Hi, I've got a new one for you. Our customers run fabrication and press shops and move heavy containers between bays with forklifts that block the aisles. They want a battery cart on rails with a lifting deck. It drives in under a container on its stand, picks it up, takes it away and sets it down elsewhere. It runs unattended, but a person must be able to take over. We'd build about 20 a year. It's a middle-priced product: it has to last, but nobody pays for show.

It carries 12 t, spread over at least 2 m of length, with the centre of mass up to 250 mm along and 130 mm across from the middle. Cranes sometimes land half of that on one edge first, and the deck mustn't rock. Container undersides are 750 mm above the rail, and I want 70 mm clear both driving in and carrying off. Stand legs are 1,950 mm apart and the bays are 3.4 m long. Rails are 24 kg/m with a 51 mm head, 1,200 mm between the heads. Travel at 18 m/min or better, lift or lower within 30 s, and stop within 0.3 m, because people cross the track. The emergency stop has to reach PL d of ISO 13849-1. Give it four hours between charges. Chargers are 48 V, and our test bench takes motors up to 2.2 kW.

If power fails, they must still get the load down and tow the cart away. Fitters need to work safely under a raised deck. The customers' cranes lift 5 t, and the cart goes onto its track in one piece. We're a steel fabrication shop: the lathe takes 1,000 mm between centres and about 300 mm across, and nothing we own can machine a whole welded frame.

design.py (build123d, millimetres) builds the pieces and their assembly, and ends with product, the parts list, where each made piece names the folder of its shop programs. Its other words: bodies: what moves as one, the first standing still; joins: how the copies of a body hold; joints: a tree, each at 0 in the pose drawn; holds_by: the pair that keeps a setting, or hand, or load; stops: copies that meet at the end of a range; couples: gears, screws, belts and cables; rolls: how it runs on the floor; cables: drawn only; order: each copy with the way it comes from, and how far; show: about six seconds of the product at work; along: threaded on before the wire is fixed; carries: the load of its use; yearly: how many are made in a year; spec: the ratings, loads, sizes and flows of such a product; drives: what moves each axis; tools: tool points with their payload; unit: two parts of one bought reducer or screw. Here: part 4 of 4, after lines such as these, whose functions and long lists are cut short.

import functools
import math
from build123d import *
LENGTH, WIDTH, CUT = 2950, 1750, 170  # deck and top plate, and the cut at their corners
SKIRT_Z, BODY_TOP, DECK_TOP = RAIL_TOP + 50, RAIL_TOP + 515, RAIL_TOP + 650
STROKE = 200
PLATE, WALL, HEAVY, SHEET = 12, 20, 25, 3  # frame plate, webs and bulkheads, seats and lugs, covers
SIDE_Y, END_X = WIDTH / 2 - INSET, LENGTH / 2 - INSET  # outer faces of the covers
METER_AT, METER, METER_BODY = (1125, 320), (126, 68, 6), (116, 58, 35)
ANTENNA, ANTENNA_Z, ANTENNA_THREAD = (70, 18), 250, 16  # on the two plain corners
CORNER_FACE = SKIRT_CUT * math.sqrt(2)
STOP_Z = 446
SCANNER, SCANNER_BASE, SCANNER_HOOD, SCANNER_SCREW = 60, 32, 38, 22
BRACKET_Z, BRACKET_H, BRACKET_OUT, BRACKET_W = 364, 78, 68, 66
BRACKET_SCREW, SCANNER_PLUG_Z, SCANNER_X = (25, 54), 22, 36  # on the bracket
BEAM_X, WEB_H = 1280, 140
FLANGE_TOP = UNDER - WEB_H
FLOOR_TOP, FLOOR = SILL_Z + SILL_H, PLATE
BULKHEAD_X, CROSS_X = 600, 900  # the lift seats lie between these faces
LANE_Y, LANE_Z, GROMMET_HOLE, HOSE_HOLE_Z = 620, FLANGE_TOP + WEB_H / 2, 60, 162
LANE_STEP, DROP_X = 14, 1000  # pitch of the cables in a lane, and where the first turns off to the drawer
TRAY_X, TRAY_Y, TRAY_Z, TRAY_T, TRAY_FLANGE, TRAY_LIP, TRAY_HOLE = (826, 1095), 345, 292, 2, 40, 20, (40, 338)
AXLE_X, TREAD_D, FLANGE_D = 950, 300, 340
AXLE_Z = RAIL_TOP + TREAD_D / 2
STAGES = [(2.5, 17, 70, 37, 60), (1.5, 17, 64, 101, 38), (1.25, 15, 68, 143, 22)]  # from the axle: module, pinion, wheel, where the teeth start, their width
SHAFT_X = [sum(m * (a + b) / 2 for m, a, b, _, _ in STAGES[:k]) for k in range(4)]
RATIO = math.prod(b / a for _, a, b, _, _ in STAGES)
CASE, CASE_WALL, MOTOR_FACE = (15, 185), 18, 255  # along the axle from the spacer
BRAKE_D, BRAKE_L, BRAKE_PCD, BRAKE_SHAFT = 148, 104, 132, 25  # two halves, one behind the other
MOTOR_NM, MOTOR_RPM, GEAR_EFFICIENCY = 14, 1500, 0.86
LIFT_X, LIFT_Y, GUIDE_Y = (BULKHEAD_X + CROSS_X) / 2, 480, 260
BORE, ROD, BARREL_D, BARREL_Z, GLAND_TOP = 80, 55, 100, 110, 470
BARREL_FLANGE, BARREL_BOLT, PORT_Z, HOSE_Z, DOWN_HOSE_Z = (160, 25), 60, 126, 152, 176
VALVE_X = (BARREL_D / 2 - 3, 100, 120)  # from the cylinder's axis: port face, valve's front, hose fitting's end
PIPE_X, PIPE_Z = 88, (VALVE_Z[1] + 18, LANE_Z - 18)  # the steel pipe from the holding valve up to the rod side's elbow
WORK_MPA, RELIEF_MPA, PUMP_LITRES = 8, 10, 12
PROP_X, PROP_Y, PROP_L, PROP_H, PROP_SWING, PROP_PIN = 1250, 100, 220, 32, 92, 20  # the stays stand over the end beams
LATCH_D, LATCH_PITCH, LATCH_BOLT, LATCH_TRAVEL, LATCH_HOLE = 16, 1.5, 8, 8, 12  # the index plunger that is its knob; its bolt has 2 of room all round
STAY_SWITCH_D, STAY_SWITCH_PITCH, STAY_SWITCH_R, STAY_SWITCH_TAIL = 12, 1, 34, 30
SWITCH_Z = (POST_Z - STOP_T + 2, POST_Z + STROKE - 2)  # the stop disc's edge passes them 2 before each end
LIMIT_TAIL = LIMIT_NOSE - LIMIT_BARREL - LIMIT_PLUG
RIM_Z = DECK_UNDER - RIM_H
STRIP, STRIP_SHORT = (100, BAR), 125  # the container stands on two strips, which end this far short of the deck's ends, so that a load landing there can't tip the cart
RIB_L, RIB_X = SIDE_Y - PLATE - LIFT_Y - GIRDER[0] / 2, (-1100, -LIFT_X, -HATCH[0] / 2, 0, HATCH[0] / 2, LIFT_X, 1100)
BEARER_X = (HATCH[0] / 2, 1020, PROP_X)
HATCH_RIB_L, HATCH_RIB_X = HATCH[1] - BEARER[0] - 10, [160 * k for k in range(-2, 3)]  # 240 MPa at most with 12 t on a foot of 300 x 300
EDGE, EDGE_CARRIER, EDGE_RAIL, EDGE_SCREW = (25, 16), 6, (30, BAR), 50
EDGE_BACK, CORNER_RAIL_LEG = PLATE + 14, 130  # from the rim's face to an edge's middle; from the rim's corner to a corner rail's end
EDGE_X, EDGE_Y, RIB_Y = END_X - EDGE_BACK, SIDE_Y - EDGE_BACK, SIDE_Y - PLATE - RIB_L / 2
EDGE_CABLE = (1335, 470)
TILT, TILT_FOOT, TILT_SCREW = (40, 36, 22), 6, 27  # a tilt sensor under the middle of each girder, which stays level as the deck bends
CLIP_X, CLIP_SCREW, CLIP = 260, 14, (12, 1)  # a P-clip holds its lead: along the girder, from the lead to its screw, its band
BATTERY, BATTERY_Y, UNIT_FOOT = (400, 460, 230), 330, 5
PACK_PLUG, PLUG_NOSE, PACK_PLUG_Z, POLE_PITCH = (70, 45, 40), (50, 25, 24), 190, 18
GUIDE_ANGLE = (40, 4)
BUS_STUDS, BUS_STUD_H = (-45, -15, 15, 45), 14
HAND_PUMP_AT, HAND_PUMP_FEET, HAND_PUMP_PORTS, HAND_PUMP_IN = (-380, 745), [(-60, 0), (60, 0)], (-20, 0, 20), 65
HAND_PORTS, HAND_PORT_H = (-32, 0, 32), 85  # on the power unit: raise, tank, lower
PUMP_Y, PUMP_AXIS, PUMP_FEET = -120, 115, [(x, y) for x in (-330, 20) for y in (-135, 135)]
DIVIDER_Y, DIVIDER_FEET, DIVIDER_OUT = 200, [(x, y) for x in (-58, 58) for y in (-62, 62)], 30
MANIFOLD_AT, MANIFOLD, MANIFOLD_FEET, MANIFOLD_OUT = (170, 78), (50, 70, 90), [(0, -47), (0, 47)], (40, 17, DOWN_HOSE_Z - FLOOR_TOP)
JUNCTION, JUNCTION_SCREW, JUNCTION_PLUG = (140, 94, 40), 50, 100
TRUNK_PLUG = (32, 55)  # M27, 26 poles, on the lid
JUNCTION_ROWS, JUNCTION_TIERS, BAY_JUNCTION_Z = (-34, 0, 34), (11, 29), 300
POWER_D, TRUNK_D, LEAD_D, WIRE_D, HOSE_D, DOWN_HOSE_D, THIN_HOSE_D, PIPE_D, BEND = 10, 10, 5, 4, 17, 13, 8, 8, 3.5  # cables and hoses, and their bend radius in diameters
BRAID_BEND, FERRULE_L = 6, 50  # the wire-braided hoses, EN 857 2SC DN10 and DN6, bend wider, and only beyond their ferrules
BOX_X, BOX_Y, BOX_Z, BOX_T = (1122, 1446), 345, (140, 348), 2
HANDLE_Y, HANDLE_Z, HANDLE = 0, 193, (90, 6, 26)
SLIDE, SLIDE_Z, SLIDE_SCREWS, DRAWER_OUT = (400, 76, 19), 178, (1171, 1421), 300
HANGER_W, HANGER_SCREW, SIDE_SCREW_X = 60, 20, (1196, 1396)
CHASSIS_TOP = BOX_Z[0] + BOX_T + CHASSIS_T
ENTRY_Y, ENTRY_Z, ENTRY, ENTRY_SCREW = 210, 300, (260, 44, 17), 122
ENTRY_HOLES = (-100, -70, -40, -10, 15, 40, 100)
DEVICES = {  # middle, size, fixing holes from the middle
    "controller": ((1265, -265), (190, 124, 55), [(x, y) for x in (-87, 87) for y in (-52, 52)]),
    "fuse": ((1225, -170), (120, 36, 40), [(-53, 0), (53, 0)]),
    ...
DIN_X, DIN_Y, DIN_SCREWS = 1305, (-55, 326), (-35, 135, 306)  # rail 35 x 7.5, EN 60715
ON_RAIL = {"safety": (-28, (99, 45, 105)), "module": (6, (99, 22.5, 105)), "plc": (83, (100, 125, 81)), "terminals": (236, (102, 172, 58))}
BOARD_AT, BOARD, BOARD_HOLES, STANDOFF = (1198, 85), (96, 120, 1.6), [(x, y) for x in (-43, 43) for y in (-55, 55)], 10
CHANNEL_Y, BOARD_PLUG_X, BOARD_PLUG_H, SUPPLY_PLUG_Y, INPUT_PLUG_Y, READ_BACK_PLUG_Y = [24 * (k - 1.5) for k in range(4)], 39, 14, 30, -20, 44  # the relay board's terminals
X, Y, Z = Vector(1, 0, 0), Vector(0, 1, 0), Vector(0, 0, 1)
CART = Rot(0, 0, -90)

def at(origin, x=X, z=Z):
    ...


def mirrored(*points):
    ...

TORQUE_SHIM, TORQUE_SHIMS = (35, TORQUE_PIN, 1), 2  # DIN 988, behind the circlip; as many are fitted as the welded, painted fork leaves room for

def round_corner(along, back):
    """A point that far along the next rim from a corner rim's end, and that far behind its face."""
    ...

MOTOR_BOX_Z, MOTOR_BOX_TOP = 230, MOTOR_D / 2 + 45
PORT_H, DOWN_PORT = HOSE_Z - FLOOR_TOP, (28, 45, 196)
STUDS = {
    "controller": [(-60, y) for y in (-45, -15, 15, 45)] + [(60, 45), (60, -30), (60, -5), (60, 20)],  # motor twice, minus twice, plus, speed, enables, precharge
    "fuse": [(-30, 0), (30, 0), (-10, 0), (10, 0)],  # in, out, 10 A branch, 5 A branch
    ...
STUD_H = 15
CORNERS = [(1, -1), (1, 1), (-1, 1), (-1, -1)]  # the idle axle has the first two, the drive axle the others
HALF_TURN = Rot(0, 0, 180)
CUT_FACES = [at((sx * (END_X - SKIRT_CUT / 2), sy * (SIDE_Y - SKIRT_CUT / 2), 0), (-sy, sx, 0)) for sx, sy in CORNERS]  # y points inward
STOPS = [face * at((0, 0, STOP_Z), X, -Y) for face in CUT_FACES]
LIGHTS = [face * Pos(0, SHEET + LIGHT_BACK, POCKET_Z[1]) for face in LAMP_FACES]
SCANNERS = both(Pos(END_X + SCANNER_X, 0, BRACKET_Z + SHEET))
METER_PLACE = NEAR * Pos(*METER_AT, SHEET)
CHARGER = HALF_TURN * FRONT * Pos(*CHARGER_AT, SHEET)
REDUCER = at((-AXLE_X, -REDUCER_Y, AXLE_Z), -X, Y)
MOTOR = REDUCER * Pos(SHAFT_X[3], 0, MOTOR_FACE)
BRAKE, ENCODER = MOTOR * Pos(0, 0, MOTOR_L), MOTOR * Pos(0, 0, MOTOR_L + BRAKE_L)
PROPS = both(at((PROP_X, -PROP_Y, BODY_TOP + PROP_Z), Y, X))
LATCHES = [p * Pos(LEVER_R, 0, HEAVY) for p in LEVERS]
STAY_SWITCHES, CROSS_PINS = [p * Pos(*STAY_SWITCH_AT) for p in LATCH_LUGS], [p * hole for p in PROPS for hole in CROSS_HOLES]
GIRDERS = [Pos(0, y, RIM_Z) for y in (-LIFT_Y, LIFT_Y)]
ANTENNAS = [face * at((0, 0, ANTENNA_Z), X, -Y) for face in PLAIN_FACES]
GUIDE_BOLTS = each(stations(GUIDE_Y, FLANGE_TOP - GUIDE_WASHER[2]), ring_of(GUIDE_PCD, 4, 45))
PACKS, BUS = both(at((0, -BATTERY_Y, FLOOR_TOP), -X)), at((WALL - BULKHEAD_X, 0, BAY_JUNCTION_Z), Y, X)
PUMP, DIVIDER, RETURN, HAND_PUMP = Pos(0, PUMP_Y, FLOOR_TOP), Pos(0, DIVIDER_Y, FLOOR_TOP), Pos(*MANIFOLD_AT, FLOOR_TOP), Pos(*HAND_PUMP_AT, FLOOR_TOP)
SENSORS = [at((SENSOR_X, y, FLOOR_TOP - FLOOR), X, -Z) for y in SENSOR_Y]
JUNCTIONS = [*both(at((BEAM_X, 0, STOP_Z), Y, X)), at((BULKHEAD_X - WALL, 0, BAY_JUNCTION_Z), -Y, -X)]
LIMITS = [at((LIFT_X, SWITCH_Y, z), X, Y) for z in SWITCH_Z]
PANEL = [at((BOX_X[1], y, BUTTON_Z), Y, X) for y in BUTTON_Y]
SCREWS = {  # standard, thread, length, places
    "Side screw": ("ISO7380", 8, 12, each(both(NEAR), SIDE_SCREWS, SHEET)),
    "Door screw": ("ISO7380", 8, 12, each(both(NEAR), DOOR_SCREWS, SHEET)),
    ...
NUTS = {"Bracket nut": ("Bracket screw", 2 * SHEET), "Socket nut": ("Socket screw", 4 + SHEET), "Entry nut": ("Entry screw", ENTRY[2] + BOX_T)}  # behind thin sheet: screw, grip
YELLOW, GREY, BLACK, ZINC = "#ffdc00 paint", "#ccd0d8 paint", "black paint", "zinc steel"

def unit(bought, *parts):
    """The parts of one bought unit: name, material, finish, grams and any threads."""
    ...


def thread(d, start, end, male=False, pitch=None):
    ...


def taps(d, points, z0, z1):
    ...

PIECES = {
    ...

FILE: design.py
    **unit("LED stack light 38 mm, three tiers with buzzer, 24 V 3 W, with its M22 x 1.5 panel nut", ("Stack light column", "PC", "white plastic", 110, thread(22, (0, 0, 0), (0, 0, 14), True, 1.5)),
           ("Green lens", "PC", "#0a7a3c plastic", 18), ("Amber lens", "PC", "#ff6a10 plastic", 18), ("Red lens", "PC", "#e01010 plastic", 18),
           ("Stack light nut", "PA6", "black plastic", 4, thread(22, (0, 0, 0), (0, 0, 6), pitch=1.5))),
    **unit("battery meter 126 x 68 for panel mounting, 24 V", ("Meter case", "ABS", "black plastic", 150), ("Meter display", "acrylic", "#4a2420 plastic", 8), ("Meter keypad", "PC", "#d8dce4 plastic", 5),
           ("Meter button", "PC", "#10c864 plastic", 0.5), ("Meter clamp", "ABS", "black plastic", 15)),
    **unit("heavy telescopic drawer slide 76 x 19 x 400, 300 travel, locks in and out",
           ("Slide outer", "steel", "dark grey paint", 1450, *taps(6, [(x - BOX_X[1], v) for x in SLIDE_SCREWS for v in (-HANGER_SCREW, HANGER_SCREW)], SLIDE[2], SLIDE[2] - 8)),
           ("Slide inner", "steel", "dark grey paint", 800, *taps(6, [(x - BOX_X[1], 0) for x in SIDE_SCREW_X], 0, 10)), ("Slide lever", "PA6", "#1e8cf0 plastic", 12)),
    **unit("folding handle, 90 centres, M4", ("Drawer handle", "steel", "chrome", 50, *taps(4, mirrored((HANDLE[0] / 2, 0)), 0, 8))),
    **unit("cable entry frame with seven clamping grommets, IP54", ("Cable entry", "PA6", "black plastic", 160)),
    **unit("low-profile antenna 433 MHz and 2.4 GHz, 70 x 18, with an M16 x 1.5 stud", ("Antenna", "ABS", "black plastic", 110, thread(ANTENNA_THREAD, (0, 0, 0), (0, 0, -14), True, 1.5))),
    **unit("DC motor controller 48 V, 150 A peak, four quadrants, with a switched precharge input and an enable for each direction", ("Travel controller", "aluminium", "black paint", 1900)),
    **unit("fuse holder with 160 A 80 V DC fuse and two fused branches, 10 A and 5 A", ("Main fuse", "PA6", "black plastic", 260)),
    **unit("fuse holder with 80 A 80 V DC fuse", ("Pump fuse", "PA6", "black plastic", 120)),
    **{name: piece for kind, amps, grams in (("Main", 200, 480), ("Travel", 150, 480), ("Pump", 100, 430))
       for name, piece in unit(f"DC contactor 48 V {amps} A, coil 24 V, with a mirror contact", (f"{kind} contactor", "PA6", "black plastic", grams)).items()},
    **unit("DC converter 48 V to 24 V, 10 A, fused, with an on-off input", ("Converter", "aluminium", "aluminium", 450)),
    **unit("radio remote receiver 433 MHz with two monitored stop relays, two antenna inputs and wireless network, 24 V", ("Radio receiver", "ABS", "orange plastic", 400)),
    **unit(f"DIN rail 35 x 7.5 x {DIN_Y[1] - DIN_Y[0]}, EN 60715", ("DIN rail", "steel", ZINC, 130)),
    **unit("PLC 24 V, 24 inputs, 16 outputs, counter, analogue output and CAN port, with rail clip", ("PLC", "PC", "dark grey plastic", 440)),
    **unit("configurable safety relay 24 V, PL e, 20 inputs, 4 test pulses, 8 outputs of 2 A, a 6 A relay output, with rail clip", ("Safety relay", "PA6", "yellow plastic", 300)),
    **unit("expansion module for the safety relay, PL e, 16 inputs, with its link plug and rail clip", ("Safety input module", "PA6", "yellow plastic", 110)),
    **unit("row of 24 three-tier spring terminals 2.5 mm2 (72 ways) and six fuse terminals, with end stops and rail clip", ("Terminal row", "PA6", "grey plastic", 560)),
}


def copies(name, *numbers):
    return [f"{name}-{n}" for n in numbers]


def first(name, count, start=1):
    return copies(name, *range(start, start + count))


def all_screws(*names):
    return [copy for name in names for copy in first(name, len(SCREWS[name][3]))]


def four(*names):
    return [copy for name in names for copy in first(name, 4)]


def one(*names):
    return [f"{name}-1" for name in names]


def axle(k):
    """What turns with the idle axle (0) or the drive axle (1)."""
    ends = (2 * k + 1, 2 * k + 2)
    stubs = ["Axle stub-3", "Drive stub-1", "Gear key-1", "Reducer output-1", "Reducer spacer-1"] if k else first("Axle stub", 2)
    return [f"Axle tube-{k + 1}", *stubs, *[c for name in ("Wheel", "Wheel key", "Bearing inner ring", "End plate") for c in copies(name, *ends)], *first("End plate screw", 6, 6 * k + 1)]


PANEL_DEVICES = [one("Reset body", "Reset button", "Reset contacts"), one("Pendant socket", "Pendant socket cap", "Pendant terminals"), one("Key switch", "Key switch contacts"),
                 one("Panel stop body", "Panel stop head", "Panel stop contacts"), *[[f"Selector {part}-{n}" for part in ("switch", "contacts")] for n in (1, 2)]]
ON_PLATE = one("Travel controller", "Main fuse", "Main contactor", "Travel contactor", "Pump contactor", "Pump fuse", "Converter", "Radio receiver")
CLIPPED = one("Safety relay", "Safety input module", "PLC", "Terminal row")
BEARERS, DECK_RIBS, HATCH_RIBS = first("Bearer", 2 * len(BEARER_X) + 2), first("Deck rib", 2 * len(RIB_X)), first("Hatch rib", len(HATCH_RIB_X))
LONG_BEARERS, HATCH_BEARERS = copies("Bearer", len(BEARER_X) + 1, len(BEARERS)), copies("Bearer", 1, len(BEARER_X) + 2)
CROSS_BEARERS = [bearer for bearer in BEARERS if bearer not in LONG_BEARERS]
EDGE_RAILS = [*first("Side edge rail", 2), *first("End edge rail", 2), *four("Corner edge rail")]
SAFETY_EDGES = [[f"{edge} edge {part}-{n}" for part in ("carrier", "rubber")] for edge, count in (("End", 2), ("Side", 2), ("Corner", 4)) for n in range(1, count + 1)]
GUIDE_BUSHES, ENDS = [*first("Guide bush", 2), *first("Oval bush", 2)], ("front", "rear")
BODIES = {
    "frame": [],
    "deck": [*one("Deck plate", "Hatch"), *[c for name in ("Carrying strip", "Side rim", "End rim", "Girder", "Cross girder", "Tilt sensor", "Lead clip") for c in first(name, 2)], *BEARERS, *DECK_RIBS, *HATCH_RIBS, *EDGE_RAILS, *sum(SAFETY_EDGES, []),
             *four("Corner rim", "Lift block", "Guide post", "Post ring", "Stop disc", "Cylinder rod", "Rod pad", "Rod retainer"), *all_screws("Edge screw", "Tilt screw", "Clip screw", "Post ring screw", "Stop disc screw", "Retainer screw")],
    "idle wheelset": axle(0),
    "drive wheelset": axle(1),
    "slow shaft": one("Reducer slow shaft"),
    "fast shaft": one("Reducer fast shaft"),
    "rotor": [*one("Reducer input", "Motor rotor", "Motor key", "Encoder hub"), *first("Brake key", 2), *first("Brake disc", 2)],
    **{f"{end} stay": [*[f"{name}-{n}" for name in ("Maintenance stay", "Stay pin", "Stay lever", "Latch body")], *first("Cross pin", 2, 2 * n - 1)] for n, end in enumerate(ENDS, 1)},
    **{f"{end} latch": [f"Latch bolt-{n}"] for n, end in enumerate(ENDS, 1)},
    "drawer": [*one("Drawer body", "Drawer lid", "Drawer handle", "Slide lever", "Mounting plate", "DIN rail", "Relay board"), *first("Drawer side", 2), *first("Lid rail", 2), *four("Entry nut"), *first("Slide inner", 2), *first("Cable entry", 2), *first("Legend plate", 6), *first("Legend label", 6), *four("Standoff"),
               *sum(PANEL_DEVICES, []), *ON_PLATE, *CLIPPED, *all_screws("Lid screw", "Slide screw", "Handle screw", "Entry screw", "Mounting plate screw", "Device screw", "Rail screw", "Board screw")],
}

# ================================================================ joins: MAG fillet welds; the posts are butt welded on the sills and dressed flush
STUBS = [*first("Axle stub", 3), "Drive stub-1"]


def joined(how, these, *those):
    return [[a, b, how] for a in these for b in those]


def frame_welds():
    welds = joined("weld", [*four("Beam web", "Door post", "Drawer hanger", "Rest pad", "Prop lug"), *first("Cross beam", 2), *first("End beam", 2), *first("Bulkhead", 2), *first("Latch lug", 2), *first("Seam post", 8), *first("Cover tab", 8)], "Top plate-1")
    for k in (0, 1):  # near side and front end, then far side and rear end
        inner, outer, flange = f"Beam web-{2 * k + 1}", f"Beam web-{2 * k + 2}", f"Beam flange-{k + 1}"
        welds += joined("weld", first("Diaphragm", 8, 8 * k + 1), inner, outer)
        welds += joined("weld", [*first("Cross beam", 2), *first("End beam", 2), *first("Bulkhead", 2)], inner)
        welds += joined("weld", [inner, outer, *first("Bulkhead", 2)], flange)
        welds += joined("weld", [*first("Seam post", 2, 4 * k + 1), *first("Door post", 2, 2 * k + 1)], flange, f"Side sill-{k + 1}")
        welds += joined("weld", first("Seam post", 2, 4 * k + 3), f"End sill-{k + 1}")
        welds += joined("weld", [f"Towing eye-{k + 1}"], f"End beam-{k + 1}")
        welds += joined("weld", [f"Bulkhead-{k + 1}", f"Side sill-{k + 1}", *first("Battery guide", 3, 3 * k + 1)], "Floor plate-1")
        welds += joined("weld", [f"Pocket back-{k + 1}", f"Pocket floor-{k + 1}", f"Pocket roof-{k + 1}"], f"Lamp corner-{k + 1}")
        welds += joined("weld", [f"Pocket floor-{k + 1}", f"Pocket roof-{k + 1}"], f"Pocket back-{k + 1}")
    for n, (sx, sy) in enumerate(CORNERS, 1):
        end, side = (1 if sx > 0 else 2), (1 if sy < 0 else 2)
        welds += joined("weld", [f"Lift seat-{n}"], f"Bulkhead-{end}", f"Cross beam-{end}", f"Beam web-{2 * side - 1}")
        welds += joined("weld", [f"Lifting lug-{n}"], f"Beam web-{2 * side}", f"Beam flange-{side}")
        welds += joined("weld", first("Pedestal cheek", 2, 2 * n - 1), f"Beam flange-{side}", f"Axle pad-{n}", f"Pedestal rib-{n}")
    return welds + joined("weld", first("Torque bracket", 2), "End beam-2")


def deck_welds():
    grid = [*first("Girder", 2), *first("Cross girder", 2), *BEARERS, *DECK_RIBS, *first("Side rim", 2), *first("End rim", 2), *four("Corner rim")]
    welds = joined("weld", [*grid, *first("Carrying strip", 2)], "Deck plate-1") + joined("weld", HATCH_RIBS, "Hatch-1")
    welds += joined("weld", [*first("Cross girder", 2), *CROSS_BEARERS, *first("End rim", 2)], "Girder-1", "Girder-2")
    welds += joined("weld", LONG_BEARERS, *HATCH_BEARERS)
    for k in (1, 2):
        welds += joined("weld", first("Deck rib", len(RIB_X), (k - 1) * len(RIB_X) + 1), f"Girder-{k}", f"Side rim-{k}")
        welds += [[f"{rim} edge rail-{k}", f"{rim} rim-{k}", "weld"] for rim in ("Side", "End")]
    for n, (sx, sy) in enumerate(CORNERS, 1):
        end, side = (1 if sx > 0 else 2), (1 if sy < 0 else 2)
        welds += joined("weld", [f"Corner rim-{n}", f"Corner edge rail-{n}"], f"Side rim-{side}", f"End rim-{end}") + joined("weld", [f"Corner edge rail-{n}"], f"Corner rim-{n}")
        welds += joined("weld", [f"Lift block-{n}"], f"Girder-{side}", f"Cross girder-{end}")
    return welds


JOINS = [
    *frame_welds(), *deck_welds(), *joined("weld", first("Drawer side", 2), "Drawer body-1"), *[[f"Lid rail-{n}", f"Drawer side-{n}", "weld"] for n in (1, 2)],
    *[[stub, other, "press"] for n, stub in enumerate(STUBS, 1) for other in (f"Axle tube-{(n + 1) // 2}", f"Wheel-{n}", f"Bearing inner ring-{n}")],
    *[[f"Shaft seal-{n}", f"Bearing housing-{n}", "press"] for n in range(1, 5)],
    *[[bush, f"Guide housing-{n}", "press"] for n, bush in enumerate(GUIDE_BUSHES, 1)],
    *[[f"Cross pin-{2 * n - k}", f"{name}-{n}", "press"] for n in (1, 2) for k, hub_name in enumerate(("Stay lever", "Maintenance stay")) for name in (hub_name, "Stay pin")],
    *[[f"Stay stop-{n}", f"Latch lug-{n}", "press"] for n in (1, 2)],
    *joined("rests", ["Hatch-1"], *HATCH_BEARERS, *LONG_BEARERS),
    *joined("clamp", CLIPPED, "DIN rail-1"), ["Encoder hub-1", "Motor rotor-1", "clamp"],
    *[[f"Housing dowel-{n}", f"Bearing housing-{(n + 1) // 2}", "press"] for n in range(1, 9)],
    ["Reducer input-1", "Motor rotor-1", "press"],  # a keyed H7/k6 push fit; the input shaft's own bearings hold it endwise
    ["Meter clamp-1", "Meter case-1", "press"],  # the meter's own frame ratchets onto its case
    *[[f"Battery plug-{n}", f"Battery-{n}", "press"] for n in (1, 2)],
    ["Name plate-1", "Meter skirt-1", "glue"], *[[f"Legend label-{n}", f"Legend plate-{n}", "glue"] for n in range(1, len(PANEL) + 1)],
]


# ================================================================ order of assembly
def facing(vector):
    """A point or direction of the layout, as the cart stands."""
    return [round(v, 4) for v in (CART * Pos(vector)).position]


def step(these, way=None, travel=None):
    return {"put": these} if way is None else {"put": these, "from": facing(way), "travel": travel}


def steps(these, way, travel):
    return [step([copy], way, travel) for copy in these]


def along(these, *path):
    return {"put": these, "path": [facing(move) for move in path]}


def group(name, *parts):
    return {"group": name, "steps": list(parts)}


def axis_of(place):
    return Vector([round(v, 4) for v in place.z_axis.direction])


def screwed(name, start=1, count=None):
    """A step for each direction that these screws go in."""
    _, _, length, places = SCREWS[name]
    ways = {}
    for n, place in list(enumerate(places, 1))[start - 1:][:count]:
        ways.setdefault(tuple(axis_of(place)), []).append(f"{name}-{n}")
    return [step(these, way, length + 15) for way, these in ways.items()]


def bolted(nut, start=1, count=4):
    """Screws that go in one way, and their nuts from behind."""
    screw = NUTS[nut][0]
    return [*screwed(screw, start, count), step(first(nut, count, start), -axis_of(SCREWS[screw][3][start - 1]), 12)]


def stop_button(n):
    out = axis_of(STOPS[n - 1])
    return [step([f"Stop guard-{n}"], out, 60), step([f"Corner stop body-{n}", f"Corner stop head-{n}"], out, 80), step([f"Corner stop contacts-{n}"], -out, 40)]


def frame_order():
    return group("frame", step(["Top plate-1"]), step(copies("Beam web", 1, 3), -Z, 200), step(first("Diaphragm", 16), -Z, 200), step(copies("Beam web", 2, 4), -Z, 200),
                 step([*first("Cross beam", 2), *first("End beam", 2)], -Z, 200), step(first("Bulkhead", 2), -Z, 200), step(four("Lift seat"), -Z, 400),
                 step(["Beam flange-1"], -Y, 300), step(["Beam flange-2"], Y, 300), step(copies("Lifting lug", 1, 4), -Y, 150), step(copies("Lifting lug", 2, 3), Y, 150),
                 step(["Towing eye-1"], X, 150), step(["Towing eye-2"], -X, 150),
                 step(first("Pedestal cheek", 8), -Z, 350), step(four("Pedestal rib"), -Z, 350), step(four("Axle pad"), -Z, 250), step(first("Torque bracket", 2), -Z, 350),
                 step(["Floor plate-1"], -Z, 100), step(first("Battery guide", 3), -Y, 600), step(first("Battery guide", 3, 4), Y, 600),
                 step([*first("Seam post", 8), *four("Door post", "Drawer hanger"), *first("Cover tab", 8)], -Z, 500), step([*first("Side sill", 2), *first("End sill", 2)], -Z, 100), step([*four("Rest pad", "Prop lug"), *first("Latch lug", 2)], Z, 80))


def deck_order():
    return group("deck", step(["Deck plate-1"]), step(first("Girder", 2), -Z, 120), step([*first("Cross girder", 2), *CROSS_BEARERS], -Z, 120), step(LONG_BEARERS, -Z, 120),
                 step(DECK_RIBS, -Z, 120), step([*first("Side rim", 2), *first("End rim", 2)], -Z, 120), step(four("Corner rim"), -Z, 120), step(EDGE_RAILS, -Z, 40), step(four("Lift block"), -Z, 80), step(first("Carrying strip", 2), Z, 40),
                 step(four("Guide post"), -Z, 80), step(four("Post ring"), -Z, 460), *screwed("Post ring screw"),
                 *[step(edge, -Z, 500) for edge in SAFETY_EDGES], *screwed("Edge screw"), step([*first("Tilt sensor", 2), *first("Lead clip", 2)], -Z, 500), *screwed("Tilt screw"), *screwed("Clip screw"))


def stay_order(n):
    out, (inner, outer) = axis_of(PROPS[n - 1]), CROSS_PINS[2 * n - 2:2 * n]
    return [along([f"Stay switch-{n}"], -out * 20, Z * 100), step([f"Stay stop-{n}"], out, 30), step([f"Maintenance stay-{n}"], Z, 80),
            group(f"lever {n}", step([f"Stay pin-{n}"]), step([f"Stay lever-{n}"], out, 40), step([f"Cross pin-{2 * n}"], axis_of(outer), 40), step([f"Latch body-{n}", f"Latch bolt-{n}"], out, 50)),
            step([f"@lever {n}"], out, 260), step([f"Cross pin-{2 * n - 1}"], axis_of(inner), 40)]


def wheelset_order(k):
    order = []
    for n in (2 * k + 1, 2 * k + 2):
        order += [group(f"housing {n}", step([f"Bearing housing-{n}"]), step([f"Shaft seal-{n}"], Y * CORNERS[n - 1][1], 100), step(first("Housing dowel", 2, 2 * n - 1), Z, 40))]
    parts = [step([f"Axle tube-{k + 1}"])]
    for n in (2 * k + 1, 2 * k + 2):
        out, ring = Y * CORNERS[n - 1][1], {1: 1, 4: 3}.get(n)
        parts += [step([STUBS[n - 1]], out, 200)]
        if STUBS[n - 1] == "Drive stub-1":  # once the tube has cooled
            parts += [step(["Gear key-1"], Z, 60), step(one("Reducer case", "Reducer output", "Reducer slow shaft", "Reducer fast shaft", "Reducer input"), out, 450), step(["Reducer spacer-1"], out, 250)]
        parts += [step([f"Wheel key-{n}"], Z, 60), step([f"Wheel-{n}"], out, 220), step([f"@housing {n}"], out, 100)]
        parts += [step([f"Locating ring-{ring}"], out, 80)] if ring else []
        parts += [step([f"Bearing inner ring-{n}", f"Bearing outer ring-{n}"], out, 80)]
        parts += [step([f"Locating ring-{ring + 1}"], out, 80)] if ring else []
        parts += [step([f"End plate-{n}"], out, 60), *screwed("End plate screw", 3 * n - 2, 3), step([f"Bearing cap-{n}"], out, 60), *screwed("Cap screw", 4 * n - 3, 4), step([f"Grease nipple-{n}"], out, 30)]
    if k:
        order += [group("motor", step(one("Motor stator", "Motor rotor")), step([*one("Motor key"), *first("Brake key", 2)], Z, 150), step([*one("Brake body"), *first("Brake disc", 2)], Y, 150), *screwed("Brake screw"),
                        step(one("Encoder body", "Encoder hub"), Y, 60), *screwed("Encoder screw"))]
        parts += [step(["@motor"], Y, 100), step(all_screws("Motor screw"), Y, 480)]
    return [*order, group(f"wheelset {k + 1}", *parts)]


def drawer_order():
    return [group("controls", step(["Mounting plate-1"]), step([*ON_PLATE, "DIN rail-1", *four("Standoff")], Z, 100), *screwed("Device screw"), *screwed("Rail screw"), *steps(CLIPPED, Y, 420), step(["Relay board-1"], Z, 120), *screwed("Board screw")),
            group("drawer", step(["Drawer body-1"]), step(["Drawer side-1"], -Y, 30), step(["Drawer side-2"], Y, 30), step(first("Lid rail", 2), Z, 30),
                  step(one("Slide outer", "Slide inner"), -Y, 40), step(["Slide outer-2", "Slide inner-2", "Slide lever-1"], Y, 40), *screwed("Slide screw"),
                  step(["Drawer handle-1"], X, 40), *screwed("Handle screw"), *[step([f"Legend plate-{n}", f"Legend label-{n}"], X, 40) for n in range(1, 7)],
                  *[s for *front, rear in PANEL_DEVICES for s in (step(front, X, 60), step([rear], -X, 30))],
                  step(["@controls"], Z, 250), *screwed("Mounting plate screw"), step(first("Cable entry", 2), -X, 40), *bolted("Entry nut"), step(["Drawer lid-1"], Z, 60), *screwed("Lid screw"))]


def cover_order():
    order = [group("meter side", step(["Meter skirt-1"]), step(one("Meter case", "Meter display", "Meter keypad", "Meter button"), -Y, 80), step(["Meter clamp-1"], Y, 80), step(["Name plate-1"], -Y, 20)),
             step(["@meter side"], -Y, 100), step(["Side skirt-1"], Y, 100), *screwed("Side screw"), step(["Battery door-1"], -Y, 50), step(["Battery door-2"], Y, 50), *screwed("Door screw")]
    for k, (cover, out) in enumerate((("Front cover-1", X), ("Rear cover-1", -X)), 1):
        socket = [step(["Charging socket-1"], out, 120), *bolted("Socket nut")] if k == 2 else []
        order += [group(f"end {k}", step([cover]), step([f"Scanner bracket-{k}"], out, 40), *bolted("Bracket nut", 2 * k - 1, 2), step([f"Scanner base-{k}", f"Scanner hood-{k}", f"Scanner window-{k}"], out, 120), *screwed("Scanner screw", 2 * k - 1, 2), *socket),
                  step([f"@end {k}"], out, 120)]
    for n in range(1, 5):
        k, out = (n + 1) // 2, axis_of(STOPS[n - 1])
        light = [f"{part}-{k}" for part in ("Stack light column", "Green lens", "Amber lens", "Red lens")]
        lamp = [step([f"Lamp corner-{k}"]), *steps([f"Pocket back-{k}", f"Pocket floor-{k}", f"Pocket roof-{k}"], -out, 150), along(light, -Z * 18, out * 150), step([f"Stack light nut-{k}"], Z, 30)]
        panel = lamp if n % 2 else [step([f"Plain corner-{k}"]), step([f"Antenna-{k}"], out, 40), step([f"Antenna nut-{k}"], -out, 30)]
        order += [group(f"corner {n}", *panel, *stop_button(n)), step([f"@corner {n}"], out, 250)]
    return [*order, *screwed("End screw"), *screwed("Corner screw")]


BAY_FEET = len(PUMP_FEET + DIVIDER_FEET + MANIFOLD_FEET)  # the other floor screws go in from the sides: two for the hand pump, and two for each pack
ORDER = [
    frame_order(), step(["@frame"]),
    step([*first("Bulkhead grommet", 4), *copies("Beam grommet", 3, 4)], -X, 40), step([*first("Bulkhead grommet", 4, 5), *copies("Beam grommet", 1, 2)], X, 40), step(four("Plate grommet"), Z, 30),
    group("limits", step(["Switch bracket-1"]), step(first("Limit switch", 2), -Y, 60), step(first("Limit switch nut", 2), Y, 60)), step(["@limits"], -Z, 350), *screwed("Switch bracket screw"),
    step(first("Cable clamp", 2), -Z, 500), *screwed("Clamp screw"), group("tray", step(["Loop tray-1"]), step(["Tray grommet-1"], X, 30)), step(["@tray"], -Z, 400), *screwed("Tray screw"),
    step(copies("Junction box", 1), X, 60), step(copies("Junction box", 2), -X, 60), *screwed("Junction screw", 1, 4), along(["Junction box-3"], -X * 150, Z * 400), along(first("Junction screw", 2, 5), -X * 150, Z * 400),
    along(["Battery bus-1"], X * 150, Z * 400), along(first("Junction screw", 2, 7), X * 150, Z * 400),
    *wheelset_order(0), *wheelset_order(1), step(["@wheelset 1"], -Z, 350), step(["@wheelset 2"], -Z, 350),
    step(copies("Housing shim", 1, 4), -Y, 150), step(copies("Housing shim", 2, 3), Y, 150), step(first("Housing washer", 8), -Z, 80), *screwed("Housing bolt"),
    step(["Torque pin-1"], Y, 100), *steps(first("Torque shim", TORQUE_SHIMS), -Y, 20), step(["Torque circlip-1"], -Y, 20),
    *[s for n, bush in enumerate(GUIDE_BUSHES, 1) for s in (group(f"guide {n}", step([f"Guide housing-{n}"]), step([bush], Z, 80), step([f"Guide nipple-{n}"], X * CORNERS[n - 1][0], 20)), step([f"@guide {n}"], Z, 300))],
    *[step([f"Cylinder barrel-{n}", f"Cylinder rod-{n}"], Z, 500) for n in range(1, 5)], *screwed("Cylinder screw"),
    *[along([f"Holding valve-{n}"], -X * sx * 16, -Z * 200) for n, (sx, _) in enumerate(CORNERS, 1)],
    step(one("Power unit", "Flow divider", "Lowering manifold"), Z, 500), step(first("Floor screw", BAY_FEET), Z, 500),
    step(["Hand pump-1"], Y, 250), along(first("Floor screw", 2, BAY_FEET + 1), Z * 30, Y * 200),
    step(["Tag reader-1", *first("Docking switch", 2)], -Z, 80), *screwed("Sensor screw"),
    *drawer_order(), step(["@drawer"], X, 500), *screwed("Hanger screw"),
    *stay_order(1), *stay_order(2),
    *[along([f"Rod retainer-{n}"], -X * sx * 62, Z * 100) for n, (sx, _) in enumerate(CORNERS, 1)], step(four("Rod pad"), Z, 60),
    deck_order(), step(["@deck"], Z, 520), step(first("Guide washer", len(GUIDE_BOLTS)), -Z, 30), *screwed("Guide screw"),  # from below, once the posts have lined the housings up
    *screwed("Retainer screw"), step(four("Stop disc"), -Z, 80), *screwed("Stop disc screw"),
    *[s for n, out in ((1, -Y), (2, Y)) for s in (step([f"Battery-{n}"], out, 600), along(first("Floor screw", 2, BAY_FEET + 2 * n + 1), Z * 30, out * 150), step([f"Battery plug-{n}"], out, 150))],
    *cover_order(), group("hatch", step(["Hatch-1"]), step(HATCH_RIBS, -Z, 40)), step(["@hatch"], Z, 120),
]


# ================================================================ cables and hoses
# 48 V rail: two packs in parallel on the battery bus, 51.2 V 200 Ah, each behind its 80 A breaker and its plug; main fuse 160 A; 25 mm2 leads.
#   The charging socket (58.4 V 50 A, from a charger beside the track) has two leads to the bus; its pilot contact bars travel.
#   Main contactor, then travel contactor and controller (travel motor 56 A, 112 A peak), or pump contactor and 80 A fuse (pump motor 65 A); never both at once.
#   A 5 A branch feeds the controller's precharge resistor: its two contactors close only once it reports its capacitors charged.
# 24 V rail: converter, 10 A, on a 10 A branch of the main fuse; the key switch turns it on. Plus and 0 V go to the terminal row, and from there through its six fuses to the PLC and receiver (2 A),
#   the safety relay (4 A) and its contacts (4 A), the two end boxes (1 A each) and the bay's box (2 A). The reversing valve (0.8 A) has an output of the safety relay.
# 24 V safe rail, 3.2 A at most: the safety relay's contacts feed the relay board, whose 0 V goes to the terminal row. Its five relays each have an output of the safety relay.
#   Three switch the contactors' coils (0.5 A each), and are watched by the contactors' mirror contacts. Two force-guided ones in series switch the brake's two coils (1.7 A together), with a pair of contacts for each coil, and are watched by their own opening contacts.
#   A contact that hasn't reported back 0.1 s after its output went off drops the safe rail, and bars every start.
# The PLC reads selectors, pendant and receiver, and asks the safety relay for each move. That grants it by these rules:
#   Stop: five stop buttons, the pendant's stop and the receiver's two stop relays (which also open when the link is lost) lie in two channels. They drop the safe rail,
#     so two contactors in series cut each motor and the brake closes. The green button resets it, whatever the scanners and edges say.
#   Scanners: a stop field bars only travel toward that scanner (its enable, and the travel contactor and both brake relays while that way is asked for), until it has been clear for 2 s.
#     With any one contact welded, the brake still closes and stops 15.9 t in 0.1 m. From the panel one can reset, lift and back away.
#   Safety edges: a pressed edge bars only lowering (reversing valve off, and no pump for that move). Raising needs no bridge and no reset, and frees what is caught.
#   A stay that isn't folded bars lowering and travel.
# Tilt: the PLC reads both sensors on the CAN bus, and zeroes them whenever the deck lies on its pads. Along the cart each reads its own girder; across it their mean counts, in which the deck's bending cancels.
#   Bending (0.7 mrad), the oil's spring (1.7), divider (4.2), sensors (0.9) and track (1) come to 8.5 at most. At 0.6 degrees (10.5), or with a sensor silent, it stops the pump; the hand pump then sets the deck down.
# Safety inputs, 26 of 36. On the relay: stop chain 2, reset 1, scanners 4, edges 4, stays 4, mirror contacts 3, brake relays 1. On its module: requests 4, precharge 1, brake lever 1, pilot contact 1.
# Safety outputs, all 8: contactors 3, brake 2, enables 2, reversing valve 1.
# PLC inputs, 22 of 24: selectors 4, pendant 4, receiver 4, encoder 2, limit switches 2, docking switches 2, warning fields 2, thermal switch 1, brake lever 1. Outputs, 10 of 16: requests 4, lights and buzzer 4, reset lamp 1, precharge 1.
# Each end's trunk, 25 x 0.25 mm2 from the box's 26-pole plug: supply 2, stop buttons 4, stack light 4, scanner 3, four safety edges in series 4, stay switch 2;
#   in front also the lift's limit switches 2 and the meter's CAN pair (23 cores), at the rear the pilot contact (20).
# Bay trunk, 12 x 0.5 mm2 from the same plug: supply 2, reversing valve 2, pump motor's thermal switch 1, docking switches 2, and a CAN pair for both packs, the tag reader and the tilt sensors (9 cores).
# The brake's lead has 5 cores, for its two coils and its lever's switch. With the spares, 67 cores end on the row's 72 ways, and the other five share out 0 V. The encoder's lead goes to the PLC's counter.
# The PLC sets the controller's speed by its analogue output. Grey leads have several cores, and carry their own return. Each antenna has a coaxial lead to the receiver.
# Oil, at rest: each cylinder's double holding valve, which has no coil, locks both sides of its piston. It bears 80 kN (160 bar), and holds the deck down with 26 kN (100 bar, through a steel pipe).
# Oil, raising: pump on, coil off. It flows through the divider and the holding valves under the pistons (64 bar with 12 t), and its pressure (11 bar or more) opens the rod sides to the manifold.
# Oil, lowering: pump on, coil on. The rod sides get 6.4 L/min (10 mm/s), and their pressure opens the piston sides, the most lightly loaded one last (19 bar at most).
#   The brake valve behind the divider opens only at 22 bar, so all four stand open and the divider keeps them in step wherever the load stands; likewise by hand. At rest its bleed unloads the holding valves' pilots.
#   If one sticks, the tilt sensors stop the pump after 10 to 15 mm. The pump runs on for a second after the lower switch, so that the pistons come into step and lock the deck on its pads.
# Without power: the hand pump behind the far skirt raises the deck, or lowers it in 85 strokes; the lever behind the rear cover frees the brake for towing, and its switch bars travel.
RED, BLUE, SHEATH, HOSE = "red rubber", "blue rubber", "grey plastic", "black rubber"
LOOP_X, LOOP_Z, UNDER_BEAM = TRAY_X[0] + POWER_D, ENTRY_Z + 2 * BEND * POWER_D, FLANGE_TOP - 18
LOW, HIGH = LANE_Z - LANE_STEP / 2, LANE_Z + LANE_STEP / 2
HOSE_X, OVER_PACKS, RISER_X, COAX_X = 420, 385, 1100, 1200
BESIDE_PACK, BUS_TURN_X, BUS_TURN_STEP = BATTERY[0] / 2 + 50, -400, 20


def lead(d, finish, *route, bend=BEND):
    """Straight runs from corner to corner, bent at so many diameters. A body's name says what holds the corners after it."""
    corners, body = [], "frame"
    for item in route:
        if isinstance(item, str):
            body = item
        else:
            corners.append((body, Vector(item)))
    ways = [(b - a).normalized() for (_, a), (_, b) in zip(corners, corners[1:])]
    through = [(*corners[0], ways[0])]
    for (body, corner), u, v in zip(corners[1:], ways, ways[1:]):
        cut = bend * d * math.tan(math.radians(u.get_angle(v)) / 2)
        through += [(body, corner - u * cut, u), (body, corner + v * cut, v)]
    through.append((*corners[-1], ways[-1]))
    kept = through[:1] + [b for a, b in zip(through, through[1:]) if (b[1] - a[1]).length > 1]
    return {"d": d, "finish": finish, "through": [[body, facing(point), facing(way)] for body, point, way in kept]}


def spot(place, *point):
    return (place * Pos(*point)).position


def above(point, z):
    return Vector(point).X, Vector(point).Y, z


def stud(name, k):
    (x, y), size, _ = DEVICES[name]
    return Vector(x + STUDS[name][k][0], y + STUDS[name][k][1], CHASSIS_TOP + size[2] + STUD_H)


def terminal(name, x, y):
    middle, size = ON_RAIL[name]
    return Vector(DIN_X + x, middle + y, CHASSIS_TOP + size[2])


def board_plug(x, y):
    return Vector(BOARD_AT[0] + x, BOARD_AT[1] + y, CHASSIS_TOP + STANDOFF + BOARD[2] + BOARD_PLUG_H)


def arch(d, finish, a, b, top):
    return lead(d, finish, "drawer", a, above(a, top), above(b, top), b)


def braided(d, *route):
    return lead(d, HOSE, *route, bend=BRAID_BEND)


def into_drawer(k, side, lane, z, end):
    """From a lane, through the clamp and a loop that lies in the tray and rolls out with the drawer, and down on a terminal inside."""
    x, y = DROP_X + k * LANE_STEP, Vector(end).Y
    return [(x, side * lane, z), (x, y, z), (x, y, LOOP_Z), (LOOP_X, y, LOOP_Z), (LOOP_X, y, ENTRY_Z), "drawer", above(end, ENTRY_Z), end]

def lane(k, side, offset, z, start, end):
    """From a terminal that looks up, into a lane and forward to the drawer."""
    y = LANE_Y + offset * LANE_STEP
    return [start, above(start, z), (Vector(start).X, side * y, z), *into_drawer(k, side, y, z, end)]


def port(box, side, row, tier, out=0):
    """A junction box's plug, or a point that far out from it."""
    return spot(JUNCTIONS[box], side * (JUNCTION_PLUG + out), JUNCTION_ROWS[row], JUNCTION_TIERS[tier])


def bus_stud(k):
    return spot(BUS, BUS_STUDS[k], JUNCTION[1] / 2 + BUS_STUD_H, JUNCTION[2] / 2)


def pack_plug(side, x, z=0):
    """On the left or right face of the plug of that side's pack."""
    return Vector(x * PACK_PLUG[0] / 2, side * (BATTERY_Y + BATTERY[1] + PACK_PLUG[1] / 2), FLOOR_TOP + PACK_PLUG_Z + z)


def from_bus(k, turn, y, z):
    """From a stud of the battery bus to the lane at y."""
    start, x = bus_stud(k), BUS_TURN_X + turn * BUS_TURN_STEP
    return [start, above(start, z), (x, start.Y, z), (x, y, z)]


def power_leads():
    motor = [spot(MOTOR, x, MOTOR_BOX_TOP, MOTOR_BOX_Z) for x in (-14, 14)]
    pump = [spot(PUMP, 260, y, PUMP_AXIS + 80) for y in (-22, 22)]
    outer, x, y = LANE_Y + LANE_STEP, bus_stud(0).X, BATTERY_Y - GUIDE_ANGLE[0]
    leads = [lead(POWER_D, RED, *lane(0, -1, -1, LOW, pump[0], stud("pump fuse", 0))), lead(POWER_D, BLUE, *lane(1, -1, -1, HIGH, pump[1], stud("controller", 3))),
             lead(POWER_D, HOSE, *lane(2, -1, 0, LOW, motor[0], stud("controller", 1))), lead(POWER_D, HOSE, *lane(4, -1, 1, LOW, motor[1], stud("controller", 0))),
             lead(POWER_D, RED, *from_bus(1, 1, -LANE_Y, HIGH), *into_drawer(3, -1, LANE_Y, HIGH, stud("fuse", 0))), lead(POWER_D, BLUE, *from_bus(0, 0, -outer, HIGH), *into_drawer(5, -1, outer, HIGH, stud("controller", 2)))]
    for side in (-1, 1):
        for finish, pole in ((RED, 1), (BLUE, -1)):
            plug = pack_plug(side, -1, pole * POLE_PITCH / 2)
            leads.append(lead(POWER_D, finish, plug, (-BESIDE_PACK, plug.Y, plug.Z), (-BESIDE_PACK, side * y, plug.Z), (x, side * y, plug.Z), (x, side * (JUNCTION[0] / 2 + BUS_STUD_H), plug.Z)))
    return leads


def charging_leads():
    leads, y = [], LANE_Y - LANE_STEP
    for k, (finish, z) in enumerate(((RED, LOW), (BLUE, HIGH))):
        socket, x = spot(CHARGER, 30 * k - 15, 0, -55), -RISER_X - k * LANE_STEP
        leads.append(lead(POWER_D, finish, *from_bus(2 + k, 1 - k, y, z), (x, y, z), (x, socket.Y, z), (x, socket.Y, socket.Z), socket))
    plug, pilot = port(1, -1, 0, 0), spot(CHARGER, 0, 20, -55)
    return [*leads, lead(LEAD_D, SHEATH, plug, (plug.X, pilot.Y, plug.Z), (plug.X, pilot.Y, pilot.Z), pilot)]


def trunks():
    row = [terminal("terminals", 0, ENTRY_Y - u - ON_RAIL["terminals"][0]) for u in ENTRY_HOLES[:4]]
    counter = terminal("plc", -20, ENTRY_Y - ENTRY_HOLES[-1] - ON_RAIL["plc"][0])
    front, rear, bay = [spot(box, 0, 0, JUNCTION[2] + TRUNK_PLUG[1]) for box in JUNCTIONS]
    inner, outer, out, y = LANE_Y - LANE_STEP, LANE_Y + LANE_STEP, 4 * TRUNK_D, LIFT_Y + 40
    x = front.X - 15  # behind the drawer's front hanger
    return [lead(TRUNK_D, SHEATH, bay, bay - X * out, above(bay - X * out, LOW), (bay.X - out, inner, LOW), *into_drawer(0, 1, inner, LOW, row[1])),
            lead(LEAD_D, SHEATH, *lane(1, 1, 0, LOW, spot(ENCODER, 0, 50, 22), counter)), lead(LEAD_D, SHEATH, *lane(2, 1, 0, HIGH, spot(BRAKE, 0, BRAKE_D / 2 + 14, 38), row[3])),
            lead(TRUNK_D, SHEATH, rear, rear - X * out, (rear.X - out, outer, rear.Z), (rear.X - out, outer, UNDER_BEAM), (-RISER_X, outer, UNDER_BEAM), (-RISER_X, outer, LOW), *into_drawer(3, 1, outer, LOW, row[0])),
            lead(TRUNK_D, SHEATH, front, front + X * out, (front.X + out, 130, front.Z), (x, 240, front.Z), (x, y, front.Z), (x, y, UNDER_BEAM), (DROP_X + 150, y, UNDER_BEAM), (DROP_X + 150, y, LOW), *into_drawer(4, 1, y, LOW, row[2]))]


def end_leads(k):
    """Stop buttons, stack light, scanner, safety edges and stay switch at one end."""
    turn, s = (Pos(), HALF_TURN)[k], (1, -1)[k]
    leads = []
    for n, side in ((2 * k, -1), (2 * k + 1, 1)):
        plug, contacts = port(k, side, 1, 1), spot(STOPS[n], 0, 0, -SHEET - 44)
        leads.append(lead(LEAD_D, SHEATH, plug, contacts - axis_of(STOPS[n]) * abs(contacts.X - plug.X) * math.sqrt(2), contacts))
    plug, light = port(k, -1, 0, 1), spot(LIGHTS[k], 0, 0, 14)
    leads.append(lead(LEAD_D, SHEATH, plug, (plug.X, light.Y + light.X - plug.X, plug.Z), above(light, plug.Z), light))
    out, scanner = port(k, 1, 0, 1, 40), spot(SCANNERS[k], -SCANNER / 2 - 26, 0, SCANNER_PLUG_Z - SHEET)
    leads.append(lead(LEAD_D, SHEATH, port(k, 1, 0, 1), out, out + X * s * 70, scanner - X * s * 60, scanner))
    (x, y), z = EDGE_CABLE, RIM_Z - EDGE[1] / 2
    plug = port(k, 1, 2, 1)
    loop = [spot(turn, *p) for p in ((x, 250, plug.Z), (x, y - 60, plug.Z), (x, y - 60, plug.Z - STROKE), (x, y, plug.Z - STROKE))]  # under the plate; it gives the stroke
    leads.append(lead(LEAD_D, SHEATH, plug, port(k, 1, 2, 1, 50), *loop, "deck", spot(turn, x, y, z), spot(turn, EDGE_X - EDGE[0] / 2, y, z)))
    inner, apart = EDGE_BACK + EDGE[0] / 2, 70
    for face, side in ((2 * k + 1, -1), (2 * k + 1, 1), ((2 * k + 2) % 4, -1)):  # links round the mitres
        link = [(CORNER_FACE / 2 - apart, inner), (CORNER_FACE / 2 - apart, inner + 30), round_corner(apart, inner + 30), round_corner(apart, inner)]
        leads.append(lead(LEAD_D, SHEATH, "deck", *[spot(CUT_FACES[face], side * u, v, z) for u, v in link]))
    switch, plug, hole, under = spot(STAY_SWITCHES[0], 0, 0, -STAY_SWITCH_TAIL), port(0, -1, 1, 0), 15 - y, STOP_Z + JUNCTION_ROWS[2] / 2
    u, flat = switch.X - 19, BODY_TOP + LEAD_D
    route = [switch, (u, switch.Y, switch.Z), (u, -140, switch.Z), (u, -190, flat), (u, -340, flat), (u, hole + 60, switch.Z - 5), (x, hole, switch.Z - 5), (x, hole, under), (plug.X, hole, under), (plug.X, -200, under), port(0, -1, 1, 0, 50), plug]
    return [*leads, lead(LEAD_D, SHEATH, *[spot(turn, *p) for p in route])]


def front_leads():
    plug, meter = port(0, -1, 2, 0), spot(METER_PLACE, 40, 0, -METER_BODY[2] - 12)
    leads = [lead(LEAD_D, SHEATH, plug, (plug.X, -LANE_Y, plug.Z), (plug.X, -LANE_Y, meter.Z), (meter.X, -LANE_Y, meter.Z), meter)]
    for k, place in enumerate(LIMITS):
        y, z, out = TRAY_HOLE[0] + 20 * k - 10, TRAY_HOLE[1] + 10, port(0, 1, k, 0, 40 + 30 * k)
        route = [(LIFT_X, y, SWITCH_Z[k]), (LIFT_X, y, z), (CROSS_X, y, z), (TRAY_X[1], y, UNDER_BEAM), (BEAM_X - 40 - 20 * k, y, UNDER_BEAM), above(out, UNDER_BEAM)]
        leads.append(lead(LEAD_D, SHEATH, spot(place, 0, 0, LIMIT_TAIL), *route, out, port(0, 1, k, 0)))
    return leads


def bay_leads():
    valve, leads = LIFT_X - VALVE_X[2], []
    for side in (-1, 1):
        y, plug, out = side * LIFT_Y, pack_plug(side, 1), port(2, -side, 2, 0, BATTERY_Y - 70 - JUNCTION_PLUG)
        leads.append(lead(LEAD_D, SHEATH, plug, (BESIDE_PACK, plug.Y, plug.Z), (BESIDE_PACK, out.Y, plug.Z), out, port(2, -side, 2, 0)))
        for end in (-1, 1):
            outlet = DIVIDER_Y + side * DIVIDER_OUT
            leads.append(braided(HOSE_D, (end * 65, outlet, HOSE_Z), (end * HOSE_X, outlet, HOSE_Z), (end * HOSE_X, y, HOSE_Z), (end * valve, y, HOSE_Z)))
    for place, (side, row) in zip(SENSORS, ((1, 0), (-1, 0), (-1, 1))):
        sensor, plug = spot(place, 0, 0, -30), port(2, side, row, 0)
        leads.append(lead(LEAD_D, SHEATH, sensor, above(sensor, 215), (plug.X, sensor.Y, 215), (plug.X, sensor.Y, plug.Z), plug))
    coil, out = spot(PUMP, 0, 0, 230), port(2, 1, 2, 1, 70)
    return [*leads, lead(LEAD_D, SHEATH, coil, above(coil, OVER_PACKS), (HOSE_X, PUMP_Y, OVER_PACKS), out - X * 70, out, port(2, 1, 2, 1)), lead(HOSE_D + 3, HOSE, spot(PUMP, 0, 85, PORT_H), spot(DIVIDER, 0, -80, PORT_H))]


def tilt_leads():
    """Each hangs from its clip in a loop in the bay, which gives the stroke."""
    leads, x, low = [], CLIP_X + 40, BAY_JUNCTION_Z - 70
    for side, girder in zip((-1, 1), GIRDERS):
        plug, clip, out = spot(girder, TILT[0], 0, -TILT[2] / 2), spot(girder, CLIP_X, 0, -CLIP[0] / 2), port(2, -side, 1, 1, 110)
        leads.append(lead(LEAD_D, SHEATH, "deck", plug, plug + X * 60, clip - X * 60, (x, clip.Y, clip.Z), "frame", (x, clip.Y, low), above(out, low), out, port(2, -side, 1, 1)))
    return leads


def lowering_hoses():
    (x, y), (out, apart, _), run, z = MANIFOLD_AT, MANIFOLD_OUT, HOSE_X + 35, DOWN_HOSE_Z
    outlet, inlet = spot(PUMP, *DOWN_PORT), spot(RETURN, 0, 0, MANIFOLD[2] + 16)
    top = outlet.Z + FERRULE_L + BRAID_BEND * DOWN_HOSE_D
    hoses = [braided(DOWN_HOSE_D, outlet, above(outlet, top), above(inlet, top), inlet)]
    for end, side in CORNERS:
        u, v = end * run, y + side * apart
        hoses.append(braided(DOWN_HOSE_D, (x + end * out, v, z), (u, v, z), (u, side * LIFT_Y, z), (end * (LIFT_X - VALVE_X[2]), side * LIFT_Y, z)))
        hoses.append(lead(PIPE_D, ZINC, *[(end * (LIFT_X - PIPE_X), side * LIFT_Y, height) for height in PIPE_Z]))
    return hoses


def hand_pump_hoses():
    hoses = []
    for k, (u, x) in enumerate(zip(HAND_PUMP_PORTS, HAND_PORTS)):
        start, y = spot(HAND_PUMP, u, -HAND_PUMP_IN, HAND_PORT_H), DIVIDER_Y + DIVIDER_OUT + 20 * k
        hoses.append(lead(THIN_HOSE_D, HOSE, start, (start.X, y, start.Z), (x, y, start.Z), spot(PUMP, x, 85, HAND_PORT_H)))
    return hoses


def antenna_leads():
    front, rear = [spot(place, 0, 0, -14) for place in ANTENNAS]
    y, over_motor, top = front.Y - (front.X - COAX_X), 350, HIGH + LANE_STEP
    x = DROP_X + 4 * LANE_STEP
    return [lead(LEAD_D, HOSE, front, (COAX_X, y, ANTENNA_Z), (COAX_X, y, HIGH), *into_drawer(5, 1, y, HIGH, stud("receiver", 0))),
            lead(LEAD_D, HOSE, rear, (-COAX_X, -y, ANTENNA_Z), (-COAX_X, -y, over_motor), (-COAX_X, LANE_Y, over_motor), (-COAX_X, LANE_Y, top), (x, LANE_Y, top), (x, LANE_Y - 60, top),
                 *into_drawer(4, 1, LIFT_Y + 20, HIGH, stud("receiver", 1)))]


def drawer_wires():
    top, board = ENTRY_Z - 44, [board_plug(-BOARD_PLUG_X, y) for y in CHANNEL_Y]
    heavy = [(POWER_D, stud("fuse", 1), stud("main", 0) + X * 2, 0), (POWER_D, stud("main", 1) - Y * 2, stud("travel", 1) + Y * 2, 0), (POWER_D, stud("travel", 0), stud("controller", 4), 12),
             (8, stud("main", 1) - X * 3, stud("pump", 1), 0), (8, stud("pump", 0), stud("pump fuse", 1), 0)]
    supply = [(stud("fuse", 2), stud("converter", 0), RED), (stud("controller", 3) + X * 5, stud("converter", 1), BLUE), (stud("fuse", 3), stud("controller", 7), RED),
              (stud("converter", 2), terminal("terminals", -20, -75), RED), (stud("converter", 3), terminal("terminals", 20, -35), BLUE),
              (terminal("safety", -24, 16), board_plug(BOARD_PLUG_X, SUPPLY_PLUG_Y + 2.5), RED), (terminal("terminals", -20, -35), board_plug(BOARD_PLUG_X, SUPPLY_PLUG_Y - 2.5), BLUE)]
    to_safety = [board_plug(BOARD_PLUG_X, INPUT_PLUG_Y), stud("controller", 6), stud("receiver", 2), *[stud(name, 3) for name in ("main", "travel", "pump")], board_plug(BOARD_PLUG_X, READ_BACK_PLUG_Y),
                 terminal("terminals", 20, -65), terminal("terminals", 20, 30), *[spot(PANEL[k], 8, 19, -32) for k in (0, 1, 3)]]
    to_module = [terminal("plc", -10, 20), stud("controller", 7) + X * 4, terminal("terminals", 20, 60)]  # requests, precharge report, brake lever and pilot contact
    signals = [*[(start, terminal("safety", 12 * (k // 3) - 12, 16 * (k % 3) - 16)) for k, start in enumerate(to_safety)], *[(start, terminal("module", 16 * k - 10, 0)) for k, start in enumerate(to_module)],
               (stud("controller", 5), terminal("plc", 10, -50)), (stud("receiver", 3), terminal("plc", -20, 50)), (terminal("plc", 0, 45), terminal("terminals", 0, -55)), (stud("receiver", 3) + X * 4, terminal("terminals", -20, -55)),
               (terminal("plc", 10, 55), terminal("terminals", 10, 0)), *zip(board, (stud("main", 2), stud("travel", 2), stud("pump", 2), terminal("terminals", -20, 0))),
               *zip([spot(PANEL[k], -8, 19, -32) for k in (1, 2, 4, 5)], (terminal("plc", 20, -35), stud("converter", 4), terminal("plc", 20, 10), terminal("plc", 20, 45)))]
    light = [*supply, *[(a, b, SHEATH) for a, b in signals]]
    return [*[arch(d, RED, a, b, top + rise) for d, a, b, rise in heavy], *[arch(WIRE_D, finish, a, b, top + 20 + 4 * (k % 4)) for k, (a, b, finish) in enumerate(light)]]


CABLES = [*power_leads(), *charging_leads(), *trunks(), *end_leads(0), *end_leads(1), *front_leads(), *bay_leads(), *tilt_leads(), *lowering_hoses(), *hand_pump_hoses(), *antenna_leads(), *drawer_wires()]

PISTON_AREA = 4 * math.pi * BORE**2 / 4
AXLE_NM = round(MOTOR_NM * RATIO * GEAR_EFFICIENCY, -1)
PAYLOAD_KG = 12000


def hinge(name, body, place, **more):
    return {"name": name, "type": "hinge", "on": "frame", "moves": body, "at": facing(place.position), "axis": facing(axis_of(place)), **more}


product = {
    "name": "Rail guided transfer cart with a lifting deck, 12 t",
    "yearly": 20,
    "pieces": PIECES,
    "bodies": BODIES,
    "joins": JOINS,
    "joints": [
        hinge("drive axle", "drive wheelset", at((-AXLE_X, 0, AXLE_Z), X, Y)),
        hinge("idle axle", "idle wheelset", at((AXLE_X, 0, AXLE_Z), X, Y)),
        {"name": "lift", "type": "slide", "on": "frame", "moves": "deck", "at": [0, 0, RIM_Z], "axis": [0, 0, 1], "range": [0, STROKE]},
        hinge("slow shaft", "slow shaft", REDUCER * Pos(SHAFT_X[1], 0, sum(CASE) / 2)),
        hinge("fast shaft", "fast shaft", REDUCER * Pos(SHAFT_X[2], 0, sum(CASE) / 2)),
        hinge("rotor", "rotor", MOTOR),
        # From the cart's end one pulls the knob and turns the stay by it. The bolt drops in again with the stay upright, and with it folded.
        *[hinge(f"{end} stay", f"{end} stay", PROPS[k], range=[0, PROP_SWING], after={"lift": STROKE, f"{end} latch": LATCH_TRAVEL}, holds_by=[f"Latch bolt-{k + 1}", f"Latch lug-{k + 1}"]) for k, end in enumerate(ENDS)],
        *[{"name": f"{end} latch", "type": "slide", "on": f"{end} stay", "moves": f"{end} latch", "at": facing(LATCHES[k].position), "axis": facing(axis_of(LATCHES[k])), "range": [0, LATCH_TRAVEL],
           "holds_by": [f"Latch bolt-{k + 1}", f"Latch body-{k + 1}"]} for k, end in enumerate(ENDS)],
        {"name": "drawer", "type": "slide", "on": "frame", "moves": "drawer", "at": facing(X * BOX_X[1] + Z * SLIDE_Z), "axis": facing(X), "range": [0, DRAWER_OUT], "holds_by": ["Slide inner-2", "Slide outer-2"]},
    ],
    "stops": [
        {"joint": "lift", "at": 0, "between": ["Girder-1", "Rest pad-1"]},
        {"joint": "lift", "at": STROKE, "between": ["Stop disc-1", "Guide housing-1"]},
        *[{"joint": f"{end} stay", "at": 0, "between": [f"Maintenance stay-{n}", "Top plate-1"]} for n, end in enumerate(ENDS, 1)],
        *[{"joint": f"{end} stay", "at": PROP_SWING, "between": [f"Stay lever-{n}", f"Stay stop-{n}"]} for n, end in enumerate(ENDS, 1)],
    ],
    "couples": [
        {"follows": follows, "drive": drive, "ratio": -wheel / pinion, "between": one(small, large), "unit": True}
        for (_, pinion, wheel, _, _), follows, drive, small, large in zip(STAGES, ("slow shaft", "fast shaft", "rotor"), ("drive axle", "slow shaft", "fast shaft"),
                                                                         ("Reducer slow shaft", "Reducer fast shaft", "Reducer input"), ("Reducer output", "Reducer slow shaft", "Reducer fast shaft"))],
    "drives": [
        {"joint": "drive axle", "by": one("Motor stator", "Motor rotor"), "rated": AXLE_NM, "peak": 2 * AXLE_NM, "speed": round(6 * MOTOR_RPM / RATIO), "brake": True},
        {"joint": "lift", "by": one("Cylinder barrel", "Cylinder rod"), "rated": round(WORK_MPA * PISTON_AREA, -3), "peak": round(RELIEF_MPA * PISTON_AREA, -3), "speed": round(PUMP_LITRES * 1e6 / 60 / PISTON_AREA), "brake": True},
    ],
    "rolls": {"along": facing(X), "wheels": [["idle axle", "Wheel-1"], ["idle axle", "Wheel-2"], ["drive axle", "Wheel-3"], ["drive axle", "Wheel-4"]], "driven_by": "drive axle"},
    "tools": [{"on": "Hatch-1", "at": [0, 0, DECK_TOP], "payload_kg": PAYLOAD_KG}],
    "carries": [{"on": first("Carrying strip", 2), "newtons": round(PAYLOAD_KG * 9.81, -3)}],
    "cables": CABLES,
    "order": ORDER,
    "show": [{"move": {"drive axle": 360}, "seconds": 1.8}, {"move": {"lift": STROKE}, "seconds": 1.3}, {"move": {"drive axle": 0}, "seconds": 1.8}, {"move": {"lift": 0}, "seconds": 1.3}],
    "spec": {"size": [WIDTH, 2 * (END_X + BRACKET_OUT), DECK_TOP + STRIP[1]], "grams": 3900000, "volts": 48, "watts": 2200, "run_hours": 4},
}
